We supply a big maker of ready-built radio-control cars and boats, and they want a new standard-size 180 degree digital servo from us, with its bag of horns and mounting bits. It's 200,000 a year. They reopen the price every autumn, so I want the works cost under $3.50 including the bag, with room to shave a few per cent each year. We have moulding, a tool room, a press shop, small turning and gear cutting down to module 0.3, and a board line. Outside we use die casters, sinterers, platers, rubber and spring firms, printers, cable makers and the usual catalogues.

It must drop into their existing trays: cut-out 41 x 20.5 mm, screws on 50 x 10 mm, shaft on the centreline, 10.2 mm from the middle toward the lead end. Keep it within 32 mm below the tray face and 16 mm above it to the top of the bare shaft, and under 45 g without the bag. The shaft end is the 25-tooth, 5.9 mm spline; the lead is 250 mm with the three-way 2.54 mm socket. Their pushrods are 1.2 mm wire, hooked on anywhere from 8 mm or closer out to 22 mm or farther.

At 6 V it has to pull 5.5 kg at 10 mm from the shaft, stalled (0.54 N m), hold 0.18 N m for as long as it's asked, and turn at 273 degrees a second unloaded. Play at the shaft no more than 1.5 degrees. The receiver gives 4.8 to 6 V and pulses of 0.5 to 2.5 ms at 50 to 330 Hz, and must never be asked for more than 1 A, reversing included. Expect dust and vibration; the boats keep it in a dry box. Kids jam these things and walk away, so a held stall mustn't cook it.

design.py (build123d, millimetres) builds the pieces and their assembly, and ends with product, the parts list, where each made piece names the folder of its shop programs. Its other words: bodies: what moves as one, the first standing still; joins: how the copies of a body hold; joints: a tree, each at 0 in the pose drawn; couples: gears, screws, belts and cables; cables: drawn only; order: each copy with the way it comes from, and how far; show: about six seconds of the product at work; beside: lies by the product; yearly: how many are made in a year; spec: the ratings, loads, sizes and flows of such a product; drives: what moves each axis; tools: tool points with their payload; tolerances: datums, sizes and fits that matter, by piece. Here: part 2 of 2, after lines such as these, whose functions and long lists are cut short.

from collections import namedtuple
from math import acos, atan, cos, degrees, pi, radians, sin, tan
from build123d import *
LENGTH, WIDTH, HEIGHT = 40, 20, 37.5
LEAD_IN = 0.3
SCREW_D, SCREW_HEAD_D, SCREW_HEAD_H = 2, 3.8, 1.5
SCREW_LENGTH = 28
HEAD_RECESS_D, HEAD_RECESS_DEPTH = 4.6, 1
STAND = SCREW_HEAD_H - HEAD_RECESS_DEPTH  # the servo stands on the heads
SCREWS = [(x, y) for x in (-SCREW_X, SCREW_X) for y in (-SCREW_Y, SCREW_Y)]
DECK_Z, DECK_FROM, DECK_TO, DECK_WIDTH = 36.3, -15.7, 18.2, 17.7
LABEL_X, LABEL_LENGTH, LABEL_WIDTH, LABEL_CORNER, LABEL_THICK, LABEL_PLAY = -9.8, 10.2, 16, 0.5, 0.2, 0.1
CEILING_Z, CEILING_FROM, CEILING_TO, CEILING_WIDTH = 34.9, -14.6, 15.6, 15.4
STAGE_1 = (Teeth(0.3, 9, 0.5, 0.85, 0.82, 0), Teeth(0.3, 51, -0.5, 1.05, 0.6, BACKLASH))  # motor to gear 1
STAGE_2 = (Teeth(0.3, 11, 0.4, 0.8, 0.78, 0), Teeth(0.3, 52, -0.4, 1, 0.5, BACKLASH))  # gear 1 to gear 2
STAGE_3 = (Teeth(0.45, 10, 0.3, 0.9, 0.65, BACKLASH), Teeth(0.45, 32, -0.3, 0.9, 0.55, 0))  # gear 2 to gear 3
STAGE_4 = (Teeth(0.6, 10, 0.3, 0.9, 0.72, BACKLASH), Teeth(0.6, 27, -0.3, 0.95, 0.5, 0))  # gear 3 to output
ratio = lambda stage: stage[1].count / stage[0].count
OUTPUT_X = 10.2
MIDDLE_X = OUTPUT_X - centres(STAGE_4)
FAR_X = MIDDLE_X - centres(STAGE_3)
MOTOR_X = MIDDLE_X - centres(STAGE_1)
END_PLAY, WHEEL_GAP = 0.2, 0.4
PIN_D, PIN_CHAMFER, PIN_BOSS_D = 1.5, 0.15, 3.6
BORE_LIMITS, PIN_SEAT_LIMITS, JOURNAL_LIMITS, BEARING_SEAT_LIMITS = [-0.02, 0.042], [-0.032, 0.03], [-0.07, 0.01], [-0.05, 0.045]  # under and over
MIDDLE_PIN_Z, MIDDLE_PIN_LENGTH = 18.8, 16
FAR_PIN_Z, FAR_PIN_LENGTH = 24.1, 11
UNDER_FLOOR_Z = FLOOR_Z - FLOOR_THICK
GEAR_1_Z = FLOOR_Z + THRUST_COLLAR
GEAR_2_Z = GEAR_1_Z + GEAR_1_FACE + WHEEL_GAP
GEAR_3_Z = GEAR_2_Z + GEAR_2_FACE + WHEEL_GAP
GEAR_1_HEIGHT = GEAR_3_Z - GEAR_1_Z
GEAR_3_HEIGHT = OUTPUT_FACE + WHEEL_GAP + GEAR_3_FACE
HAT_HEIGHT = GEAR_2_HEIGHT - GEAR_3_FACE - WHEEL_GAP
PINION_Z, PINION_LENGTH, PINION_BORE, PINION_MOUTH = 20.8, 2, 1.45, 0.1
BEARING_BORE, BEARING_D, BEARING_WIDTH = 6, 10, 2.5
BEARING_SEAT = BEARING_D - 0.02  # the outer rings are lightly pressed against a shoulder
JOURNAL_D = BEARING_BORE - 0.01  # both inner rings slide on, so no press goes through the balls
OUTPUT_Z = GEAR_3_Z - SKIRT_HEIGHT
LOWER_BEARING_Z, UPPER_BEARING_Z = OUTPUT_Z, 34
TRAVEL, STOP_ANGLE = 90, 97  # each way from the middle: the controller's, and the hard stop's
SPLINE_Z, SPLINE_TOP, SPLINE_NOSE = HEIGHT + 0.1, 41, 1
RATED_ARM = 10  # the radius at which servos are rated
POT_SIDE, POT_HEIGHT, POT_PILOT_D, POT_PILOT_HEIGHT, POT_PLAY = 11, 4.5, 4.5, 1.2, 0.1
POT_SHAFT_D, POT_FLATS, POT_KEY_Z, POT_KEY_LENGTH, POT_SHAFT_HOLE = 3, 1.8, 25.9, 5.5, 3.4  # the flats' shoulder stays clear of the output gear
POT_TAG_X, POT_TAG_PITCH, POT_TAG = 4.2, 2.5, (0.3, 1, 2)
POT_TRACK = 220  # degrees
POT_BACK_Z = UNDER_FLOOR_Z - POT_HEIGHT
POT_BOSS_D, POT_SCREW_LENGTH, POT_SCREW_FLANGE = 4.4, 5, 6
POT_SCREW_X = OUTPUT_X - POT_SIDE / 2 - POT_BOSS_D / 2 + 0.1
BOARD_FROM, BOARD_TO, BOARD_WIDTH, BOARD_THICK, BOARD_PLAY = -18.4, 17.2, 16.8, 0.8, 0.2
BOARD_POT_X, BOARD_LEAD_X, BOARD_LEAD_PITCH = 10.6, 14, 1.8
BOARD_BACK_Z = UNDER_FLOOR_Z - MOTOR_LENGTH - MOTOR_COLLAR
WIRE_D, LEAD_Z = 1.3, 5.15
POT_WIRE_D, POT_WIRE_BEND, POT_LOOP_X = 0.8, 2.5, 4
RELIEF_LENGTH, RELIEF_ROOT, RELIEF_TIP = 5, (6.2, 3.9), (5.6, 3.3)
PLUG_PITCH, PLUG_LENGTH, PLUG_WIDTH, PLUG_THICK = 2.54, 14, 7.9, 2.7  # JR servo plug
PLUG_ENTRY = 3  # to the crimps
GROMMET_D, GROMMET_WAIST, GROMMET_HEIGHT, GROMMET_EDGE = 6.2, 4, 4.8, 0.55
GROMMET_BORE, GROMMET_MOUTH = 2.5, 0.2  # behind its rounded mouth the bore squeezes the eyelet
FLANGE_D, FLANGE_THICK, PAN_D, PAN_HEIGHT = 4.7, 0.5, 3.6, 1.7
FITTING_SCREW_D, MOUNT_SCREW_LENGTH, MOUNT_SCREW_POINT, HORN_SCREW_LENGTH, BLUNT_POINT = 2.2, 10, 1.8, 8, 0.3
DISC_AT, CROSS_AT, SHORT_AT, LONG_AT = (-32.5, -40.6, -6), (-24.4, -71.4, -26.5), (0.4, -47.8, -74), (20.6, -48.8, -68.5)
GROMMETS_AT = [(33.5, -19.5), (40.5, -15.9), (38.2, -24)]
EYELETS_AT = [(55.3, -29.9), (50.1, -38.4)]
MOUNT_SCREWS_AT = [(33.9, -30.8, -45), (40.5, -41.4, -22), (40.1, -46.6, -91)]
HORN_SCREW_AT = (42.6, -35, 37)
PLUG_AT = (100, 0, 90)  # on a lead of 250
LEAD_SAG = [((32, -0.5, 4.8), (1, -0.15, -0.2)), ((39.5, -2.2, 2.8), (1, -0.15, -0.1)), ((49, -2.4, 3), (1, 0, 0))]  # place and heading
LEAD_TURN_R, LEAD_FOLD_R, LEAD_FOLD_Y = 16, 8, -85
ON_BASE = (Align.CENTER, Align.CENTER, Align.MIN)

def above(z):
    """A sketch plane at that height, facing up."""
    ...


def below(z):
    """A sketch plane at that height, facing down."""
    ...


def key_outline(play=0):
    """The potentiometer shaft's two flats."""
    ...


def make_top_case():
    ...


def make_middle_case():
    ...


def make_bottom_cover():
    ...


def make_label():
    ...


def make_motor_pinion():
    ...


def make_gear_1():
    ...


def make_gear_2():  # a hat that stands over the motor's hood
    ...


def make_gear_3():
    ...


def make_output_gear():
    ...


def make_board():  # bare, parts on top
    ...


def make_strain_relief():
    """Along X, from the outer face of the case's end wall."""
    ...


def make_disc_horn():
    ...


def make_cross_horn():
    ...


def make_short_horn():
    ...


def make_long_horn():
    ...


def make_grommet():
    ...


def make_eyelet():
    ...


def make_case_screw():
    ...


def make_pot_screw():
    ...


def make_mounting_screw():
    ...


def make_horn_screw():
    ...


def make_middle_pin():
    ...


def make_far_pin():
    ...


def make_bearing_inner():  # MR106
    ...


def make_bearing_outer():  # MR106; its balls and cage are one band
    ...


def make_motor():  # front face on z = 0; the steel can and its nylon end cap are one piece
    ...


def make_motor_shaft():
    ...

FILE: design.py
def make_potentiometer():  # front face on z = 0
    with BuildPart() as pot:
        with BuildSketch(below(0)):
            RectangleRounded(POT_SIDE, POT_SIDE, 1)
        extrude(amount=POT_HEIGHT)
        Cylinder(POT_PILOT_D / 2, POT_PILOT_HEIGHT, align=ON_BASE)
        chamfer(pot.edges().group_by(Axis.Z)[-1], LEAD_IN)
        with Locations(below(-POT_HEIGHT)), Locations((POT_TAG_X, 0)), GridLocations(0, POT_TAG_PITCH, 1, 3):
            Box(*POT_TAG, align=ON_BASE)
        Hole(POT_SHAFT_D / 2 + 0.02, POT_HEIGHT - 1)
    return pot.part


def make_pot_shaft():
    foot, key_z = 1 + END_PLAY - POT_HEIGHT, POT_KEY_Z - UNDER_FLOOR_Z
    with BuildPart() as shaft:
        with Locations((0, 0, foot)):
            Cylinder(POT_SHAFT_D / 2, key_z - foot, align=ON_BASE)
        extrude(above(key_z) * key_outline(), amount=POT_KEY_LENGTH)
        chamfer(shaft.edges().group_by(Axis.Z)[-1], LEAD_IN)
    return shaft.part


def make_plug():  # wires enter at x = 0; the keyed housing and its three crimped sockets are one piece
    with BuildPart() as plug:
        Box(PLUG_LENGTH, PLUG_WIDTH, PLUG_THICK, align=(Align.MIN, Align.CENTER, Align.MIN))
        chamfer(plug.edges().filter_by(Axis.X).group_by(Axis.Z)[-1], 0.6)
        for x, size, depth in ((0, WIRE_D + 0.1, PLUG_ENTRY), (PLUG_LENGTH, 1, -PLUG_LENGTH / 2)):
            with BuildSketch(Plane.YZ.offset(x)), Locations((0, PLUG_THICK / 2)), GridLocations(PLUG_PITCH, 0, 3, 1):
                Rectangle(size, size)
            extrude(amount=depth, mode=Mode.SUBTRACT)
        with Locations((PLUG_LENGTH / 2, 0, PLUG_THICK)), GridLocations(0, PLUG_PITCH, 1, 3):
            Box(3, 1.4, 0.8, mode=Mode.SUBTRACT)
    return plug.part


def in_servo(x=0, y=0, z=0, turn=(0, 0, 0)):
    """A place in the servo as it stands on its screw heads."""
    return Location((x, y, z + STAND), turn)


def on_floor(x, y, heading=0):
    return Location((x, y, 0), heading)


def lying(x, y, heading, shank):
    """A flanged screw that rests on its rim and on the end of its shank."""
    dip = atan((FLANGE_D - FITTING_SCREW_D) / 2 / shank)
    return Location((x, y, FLANGE_D / 2 * cos(dip)), heading) * Rotation(0, degrees(dip) - 90, 0)


OVER = (180, 0, 0)

if __name__ == "__main__":
    inner_ring, outer_ring = make_bearing_inner(), make_bearing_outer()
    case_screw, mounting_screw = make_case_screw(), make_mounting_screw()
    grommet, eyelet = make_grommet(), make_eyelet()
    assembly = Compound(children=[
        in_servo() * make_middle_case(),  # Middle case-1
        in_servo() * make_top_case(),  # Top case-1
        in_servo() * make_bottom_cover(),  # Bottom cover-1
        in_servo(LABEL_X, 0, DECK_Z - LABEL_THICK) * make_label(),  # Label-1
        *[in_servo(x, y, HEAD_RECESS_DEPTH, OVER) * case_screw for x, y in SCREWS],  # Case screw
        in_servo(MOTOR_X, 0, UNDER_FLOOR_Z) * make_motor(),  # Motor-1
        in_servo(MOTOR_X, 0, UNDER_FLOOR_Z) * make_motor_shaft(),  # Motor shaft-1
        in_servo(MOTOR_X, 0, PINION_Z) * make_motor_pinion(),  # Motor pinion-1
        in_servo(MIDDLE_X, 0, MIDDLE_PIN_Z) * make_middle_pin(),  # Middle pin-1
        in_servo(FAR_X, 0, FAR_PIN_Z) * make_far_pin(),  # Far pin-1
        in_servo(MIDDLE_X, 0, GEAR_1_Z) * make_gear_1(),  # First gear-1
        in_servo(FAR_X, 0, GEAR_2_Z) * make_gear_2(),  # Second gear-1
        in_servo(MIDDLE_X, 0, GEAR_3_Z) * make_gear_3(),  # Third gear-1
        in_servo(OUTPUT_X, 0, OUTPUT_Z) * make_output_gear(),  # Output gear-1
        *[in_servo(OUTPUT_X, 0, z) * inner_ring for z in (LOWER_BEARING_Z, UPPER_BEARING_Z)],  # Bearing inner ring
        *[in_servo(OUTPUT_X, 0, z) * outer_ring for z in (LOWER_BEARING_Z, UPPER_BEARING_Z)],  # Bearing outer ring
        in_servo(OUTPUT_X, 0, UNDER_FLOOR_Z) * make_potentiometer(),  # Potentiometer-1
        in_servo(OUTPUT_X, 0, UNDER_FLOOR_Z) * make_pot_shaft(),  # Potentiometer shaft-1
        in_servo(POT_SCREW_X, 0, POT_BACK_Z, OVER) * make_pot_screw(),  # Potentiometer screw-1
        in_servo(0, 0, BOARD_BACK_Z, OVER) * make_board(),  # Board-1
        in_servo(LENGTH / 2, 0, LEAD_Z) * make_strain_relief(),  # Strain relief-1
        on_floor(*PLUG_AT) * make_plug(),  # Plug-1
        on_floor(*DISC_AT) * make_disc_horn(),  # Disc horn-1
        on_floor(*CROSS_AT) * make_cross_horn(),  # Cross horn-1
        on_floor(*SHORT_AT) * make_short_horn(),  # Short horn-1
        on_floor(*LONG_AT) * make_long_horn(),  # Long horn-1
        *[on_floor(*at) * grommet for at in GROMMETS_AT],  # Grommet
        *[on_floor(*at) * eyelet for at in EYELETS_AT],  # Eyelet
        *[lying(*at, MOUNT_SCREW_LENGTH - MOUNT_SCREW_POINT) * mounting_screw for at in MOUNT_SCREWS_AT],  # Mounting screw
        lying(*HORN_SCREW_AT, HORN_SCREW_LENGTH - BLUNT_POINT) * make_horn_screw(),  # Horn screw-1
    ])


def spot(x, y, z):
    return [x, y, z + STAND]


def made(folder, material, finish):
    return {"folder": folder, "material": material, "finish": finish}


def forming_thread(d, pitch, length):
    return [{"male": True, "d": d, "pitch": -pitch, "from": [0, 0, 0], "to": [0, 0, -length]}]


def fit(x, z, limits):
    """A bore or journal that is held closer than the rest of its moulding."""
    return {"at": [x, 0, z], "size": limits}


def hinge(name, body, x, z, **more):
    return {"name": name, "type": "hinge", "on": "case", "moves": body, "at": spot(x, 0, z), "axis": [0, 0, 1], **more}


def lead_wire(side, finish):
    """One of the lead's three wires, from its hole in the board through the strain relief and along the floor to the plug."""
    y, floor_z = side * WIRE_D, WIRE_D / 2
    plug_x, plug_y, _ = PLUG_AT
    run_y, out_x = LEAD_SAG[-1][0][1], plug_x - 2 * LEAD_FOLD_R
    along, out, back = [1, 0, 0], [0, -1, 0], [0, 1, 0]
    return {"d": WIRE_D, "finish": finish, "through": [
        ["case", spot(BOARD_LEAD_X, side * BOARD_LEAD_PITCH, BOARD_BACK_Z + WIRE_D / 2), along],
        ["case", spot(BOARD_TO + 0.3, y, LEAD_Z), along],
        ["case", spot(LENGTH / 2 + RELIEF_LENGTH + 0.5, y, LEAD_Z), along],
        *[["case", [at[0], at[1] + y, at[2]], list(heading)] for at, heading in LEAD_SAG],
        ["case", [out_x - LEAD_TURN_R, run_y + y, floor_z], along],
        ["case", [out_x + y, run_y - LEAD_TURN_R, floor_z], out],
        ["case", [out_x + y, LEAD_FOLD_Y, floor_z], out],
        ["case", [out_x + LEAD_FOLD_R, LEAD_FOLD_Y - LEAD_FOLD_R + y, floor_z], along],
        ["case", [plug_x - y, LEAD_FOLD_Y, floor_z], back],
        ["case", [plug_x - y, plug_y - PLUG_LENGTH, floor_z], back],
        ["case", [plug_x - side * PLUG_PITCH, plug_y - 1, PLUG_THICK / 2], back],
        ["case", [plug_x - side * PLUG_PITCH, plug_y + PLUG_ENTRY, PLUG_THICK / 2], back]]}


def pot_wire(side, finish):  # folded, so that the board can be drawn out and soldered
    y, tag_x, tag_z = side * POT_TAG_PITCH, OUTPUT_X + POT_TAG_X, POT_BACK_Z - POT_TAG[2]
    upper_z, lower_z = tag_z - POT_WIRE_BEND, BOARD_BACK_Z + POT_WIRE_D / 2
    fold_r = (upper_z - lower_z) / 2
    return {"d": POT_WIRE_D, "finish": finish, "through": [
        ["case", spot(tag_x, y, tag_z), DOWN],
        ["case", spot(tag_x - POT_WIRE_BEND, y, upper_z), [-1, 0, 0]],
        ["case", spot(POT_LOOP_X, y, upper_z), [-1, 0, 0]],
        ["case", spot(POT_LOOP_X - fold_r, y, lower_z + fold_r), DOWN],
        ["case", spot(POT_LOOP_X, y, lower_z), [1, 0, 0]],
        ["case", spot(BOARD_POT_X, y, lower_z), [1, 0, 0]]]}


BLACK, WHITE = "#1d1e1b plastic", "#f1f0e8 plastic"
MOTOR = "brushed DC motor 15 x 15, 3 poles, 6 V 0.97 A stalled, 12200 rpm, 4 mN m, knurled 1.5 shaft, nylon end cap, plus tag marked"
POT = f"servo potentiometer {POT_SIDE} mm, 5k linear, {POT_TRACK} deg, 3 mm shaft with two flats"
BEARING = "ball bearing MR106, 6 x 10 x 2.5"
UP, DOWN = [0, 0, 1], [0, 0, -1]
CASE_SCREWS = [f"Case screw-{k + 1}" for k in range(len(SCREWS))]
FITTINGS = ["Disc horn-1", "Cross horn-1", "Short horn-1", "Long horn-1", "Grommet-1", "Grommet-2", "Grommet-3", "Eyelet-1", "Eyelet-2",
            "Mounting screw-1", "Mounting screw-2", "Mounting screw-3", "Horn screw-1"]

product = {
    "name": "Standard 180 degree hobby servo with horns and fittings",
    "yearly": 200000,
    "pieces": {
        "Middle case": made("middle_case", "PA6-GF30", BLACK),
        "Top case": made("top_case", "PA6-GF30", BLACK),
        "Bottom cover": made("bottom_cover", "PA6-GF30", BLACK),
        "Label": made("label", "PET", "#2a2b29 plastic"),
        "Motor pinion": made("motor_pinion", "brass C360", "brass"),
        "First gear": made("first_gear", "PA6-GF30", WHITE),  # the two resins alternate, and no filled tooth runs on an unfilled one
        "Second gear": made("second_gear", "PBT-GF30", WHITE),
        "Third gear": made("third_gear", "PA6-GF30", WHITE),
        "Output gear": made("output_gear", "PBT-GF30", WHITE),
        "Board": made("board", "FR4", "green"),
        "Strain relief": made("strain_relief", "TPE", "black rubber"),
        "Disc horn": made("disc_horn", "PA6", BLACK),
        "Cross horn": made("cross_horn", "PA6", BLACK),
        "Short horn": made("short_horn", "PA6", BLACK),
        "Long horn": made("long_horn", "PA6", BLACK),
        "Motor": {"bought": MOTOR, "material": "steel", "finish": "zinc steel", "grams": 12},  # the armature's mass is counted with the can
        "Motor shaft": {"bought": MOTOR, "material": "steel", "finish": "steel", "grams": 0.3},
        "Potentiometer": {"bought": POT, "material": "PBT-GF30", "finish": "dark grey plastic", "grams": 1.2},
        "Potentiometer shaft": {"bought": POT, "material": "brass", "finish": "brass", "grams": 0.6},
        "Bearing inner ring": {"bought": BEARING, "material": "bearing steel 100Cr6", "finish": "steel", "grams": 0.2},
        "Bearing outer ring": {"bought": BEARING, "material": "bearing steel 100Cr6", "finish": "steel", "grams": 0.4},
        "Middle pin": {"bought": f"hardened and ground steel pin {PIN_D} h6 x {MIDDLE_PIN_LENGTH}", "material": "bearing steel 100Cr6", "finish": "steel"},
        "Far pin": {"bought": f"hardened and ground steel pin {PIN_D} h6 x {FAR_PIN_LENGTH}", "material": "bearing steel 100Cr6", "finish": "steel"},
        "Case screw": {"bought": "pan head screw for plastics 2 x 28", "material": "steel", "finish": "blackened steel", "threads": forming_thread(SCREW_D, 0.6, SCREW_LENGTH)},
        "Potentiometer screw": {"bought": "flanged pan head screw for plastics 2 x 5", "material": "steel", "finish": "zinc steel", "threads": forming_thread(SCREW_D, 0.6, POT_SCREW_LENGTH)},
        "Mounting screw": {"bought": "flanged pan head tapping screw 2.2 x 10", "material": "steel", "finish": "nickel", "threads": forming_thread(FITTING_SCREW_D, 0.9, MOUNT_SCREW_LENGTH)},
        "Horn screw": {"bought": "flanged pan head screw for plastics 2.2 x 8", "material": "steel", "finish": "nickel", "threads": forming_thread(FITTING_SCREW_D, 0.8, HORN_SCREW_LENGTH)},
        "Grommet": {"bought": f"round servo grommet {GROMMET_D} x {GROMMET_HEIGHT}, bore {GROMMET_BORE}", "material": "rubber NBR", "finish": "black rubber"},
        "Eyelet": {"bought": "brass eyelet 2.7 x 4.6, rim 4.8", "material": "brass", "finish": "brass"},
        "Plug": {"bought": "JR servo plug, DC supply 6 V 3 A and signal, 3 crimped sockets at 2.54", "material": "PA6", "finish": "black plastic", "grams": 0.6},
    },
    "bodies": {
        "case": ["Middle case-1"],
        "output": ["Output gear-1", "Bearing outer ring-1", "Bearing inner ring-2", "Potentiometer shaft-1"],
        "third gear": ["Third gear-1"],
        "second gear": ["Second gear-1"],
        "first gear": ["First gear-1"],
        "rotor": ["Motor shaft-1", "Motor pinion-1"],
    },
    # Only the bearings' outer rings are pressed, each by a sleeve on that ring; the inner rings slide on post and journal.
    "joins": [
        ["Motor-1", "Middle case-1", "press"],
        ["Motor pinion-1", "Motor shaft-1", "press"],
        ["Motor-1", "Board-1", "solder"],
        ["Middle pin-1", "Middle case-1", "press"],
        ["Far pin-1", "Middle case-1", "press"],
        ["Bearing outer ring-1", "Output gear-1", "press"],
        ["Bearing outer ring-2", "Top case-1", "press"],
        ["Potentiometer-1", "Middle case-1", "press"],
        ["Potentiometer shaft-1", "Output gear-1", "press"],
        ["Label-1", "Top case-1", "glue"],
    ],
    # Teeth and pins run in silicone grease, which is left out
    "joints": [
        hinge("output", "output", OUTPUT_X, UPPER_BEARING_Z, range=[-TRAVEL, TRAVEL]),
        hinge("third gear", "third gear", MIDDLE_X, GEAR_3_Z + GEAR_3_HEIGHT / 2),
        hinge("second gear", "second gear", FAR_X, GEAR_2_Z + HAT_HEIGHT),
        hinge("first gear", "first gear", MIDDLE_X, GEAR_1_Z + GEAR_1_HEIGHT / 2),
        hinge("rotor", "rotor", MOTOR_X, UNDER_FLOOR_Z),
    ],
    "couples": [
        {"follows": "third gear", "drive": "output", "ratio": -ratio(STAGE_4), "between": ["Third gear-1", "Output gear-1"]},
        {"follows": "second gear", "drive": "third gear", "ratio": -ratio(STAGE_3), "between": ["Second gear-1", "Third gear-1"]},
        {"follows": "first gear", "drive": "second gear", "ratio": -ratio(STAGE_2), "between": ["First gear-1", "Second gear-1"]},
        {"follows": "rotor", "drive": "first gear", "ratio": -ratio(STAGE_1), "between": ["Motor pinion-1", "First gear-1"]},
    ],
    # The current limit holds the stalled motor to 0.77 A and 3.2 mN m: x 231 x 0.74 is 0.54 N m, or 0.62 freshly greased (0.84); a third of it for good.
    # Turning the greased train it runs at 10,500 rpm: / 231 is 273 deg/s.
    "drives": [{"joint": "output", "by": ["Motor-1", "Motor shaft-1"], "rated": 0.18, "peak": 0.54, "speed": 273, "brake": False}],
    "tools": [{"on": "Output gear-1", "at": spot(OUTPUT_X - RATED_ARM, 0, SPLINE_TOP), "payload_kg": 5.5}],
    # Supply: 4.8 to 6 V, 0.8 A stalled or reversing, from the receiver by the plug; red is plus, brown ground, both to J1 on the board.
    # 3.3 V, 5 mA: regulator U2, for the controller U1 and the potentiometer.
    # Command: 0.5 to 2.5 ms pulses at 50 to 330 Hz on the orange wire, J1 to U1.
    # Motor: bridge Q1 to Q4 (4 A), interlocked by Q5 and Q6 so that no leg can short the supply; two tags soldered at M1.
    # The marked tag goes to M1.1: plus on it turns motor and output clockwise, seen from above, and the wiper toward the red wire.
    # Current limit: shunt R7 to U1's comparator. U1's program, loaded at TP1, has the position loop, the dead time and a cut-back in a lasting stall.
    # Potentiometer: three wires to J2, the wiper to U1's converter.
    # No holding brake, fuse or stop button: pulling the plug cuts the drive. Plus is its middle pin, so turning it over does no harm.
    "cables": [
        lead_wire(-1, "#4a2c22 plastic"), lead_wire(0, "#c0281e plastic"), lead_wire(1, "#d98a14 plastic"),
        pot_wire(-1, "black plastic"), pot_wire(0, "#2a4fb0 plastic"), pot_wire(1, "#c0281e plastic"),
    ],
    "order": [
        {"put": ["Middle case-1"]},
        {"put": ["Potentiometer-1", "Potentiometer shaft-1"], "from": DOWN, "travel": 28},
        {"put": ["Potentiometer screw-1"], "from": DOWN, "travel": 18},
        {"group": "motor", "steps": [{"put": ["Motor-1", "Motor shaft-1"]}, {"put": ["Motor pinion-1"], "from": UP, "travel": 5}]},
        {"put": ["@motor"], "from": DOWN, "travel": 22},  # marked tag toward -y, the side of the brown wire
        {"put": ["Middle pin-1", "Far pin-1"], "from": UP, "travel": 18},
        {"put": ["First gear-1"], "from": UP, "travel": 16},
        {"put": ["Second gear-1"], "from": UP, "travel": 16},
        {"group": "output", "steps": [{"put": ["Output gear-1"]}, {"put": ["Bearing inner ring-1", "Bearing outer ring-1"], "from": DOWN, "travel": 6}]},
        {"put": ["@output"], "from": UP, "travel": 14},  # the case is still open below, and the fixture backs the potentiometer
        {"put": ["Third gear-1"], "from": UP, "travel": 18},
        {"group": "top", "steps": [{"put": ["Top case-1"]}, {"put": ["Bearing inner ring-2", "Bearing outer ring-2"], "from": DOWN, "travel": 15}]},
        {"put": ["@top"], "from": UP, "travel": 20},
        {"put": ["Board-1"], "from": DOWN, "travel": 8},
        {"put": ["Strain relief-1"], "from": DOWN, "travel": 8},
        {"put": ["Bottom cover-1"], "from": DOWN, "travel": 10},
        {"put": CASE_SCREWS, "from": DOWN, "travel": 30},
        {"put": ["Label-1"], "from": UP, "travel": 8},
        {"put": ["Plug-1"], "from": UP, "travel": 10},  # plug and strain relief are on the lead before it is soldered to the board
        *[{"put": [copy], "from": UP, "travel": 12} for copy in FITTINGS],
    ],
    "beside": FITTINGS,
    "show": [
        {"move": {"output": TRAVEL}, "seconds": 1.2},
        {"move": {"output": -TRAVEL}, "seconds": 2},
        {"move": {"output": TRAVEL / 2}, "seconds": 1.4},
        {"move": {"output": -TRAVEL / 2}, "seconds": 0.9},
        {"move": {"output": 0}, "seconds": 0.6},
    ],
    "tolerances": {
        "Middle case": {"features": [fit(MIDDLE_X, MIDDLE_PIN_Z + 1, PIN_SEAT_LIMITS), fit(FAR_X, FAR_PIN_Z + 1, PIN_SEAT_LIMITS),
                                     fit(OUTPUT_X + JOURNAL_D / 2, LOWER_BEARING_Z + 1, JOURNAL_LIMITS)]},
        "Top case": {"features": [fit(MIDDLE_X, CEILING_Z - 0.5, PIN_SEAT_LIMITS), fit(FAR_X, CEILING_Z - 0.5, PIN_SEAT_LIMITS),
                                  fit(OUTPUT_X + BEARING_SEAT / 2, UPPER_BEARING_Z + 1, BEARING_SEAT_LIMITS)]},
        "First gear": {"features": [fit(0, GEAR_1_HEIGHT / 2, BORE_LIMITS)]},
        "Second gear": {"features": [fit(0, HAT_HEIGHT, BORE_LIMITS)]},
        "Third gear": {"features": [fit(0, GEAR_3_HEIGHT / 2, BORE_LIMITS)]},
        "Output gear": {"features": [fit(BEARING_SEAT / 2, BEARING_WIDTH / 2, BEARING_SEAT_LIMITS), fit(JOURNAL_D / 2, UPPER_BEARING_Z + 1 - OUTPUT_Z, JOURNAL_LIMITS)]},
    },
    "spec": {
        "grams": 38,
        "volts": 6,
        "watts": 6,
        "loads": [{"joint": "output", "newton_metres": 0.54}, {"on": "Output gear-1", "newtons": 54, "way": [0, 1, 0], "at": spot(OUTPUT_X, 0, SPLINE_TOP)}],
    },
}
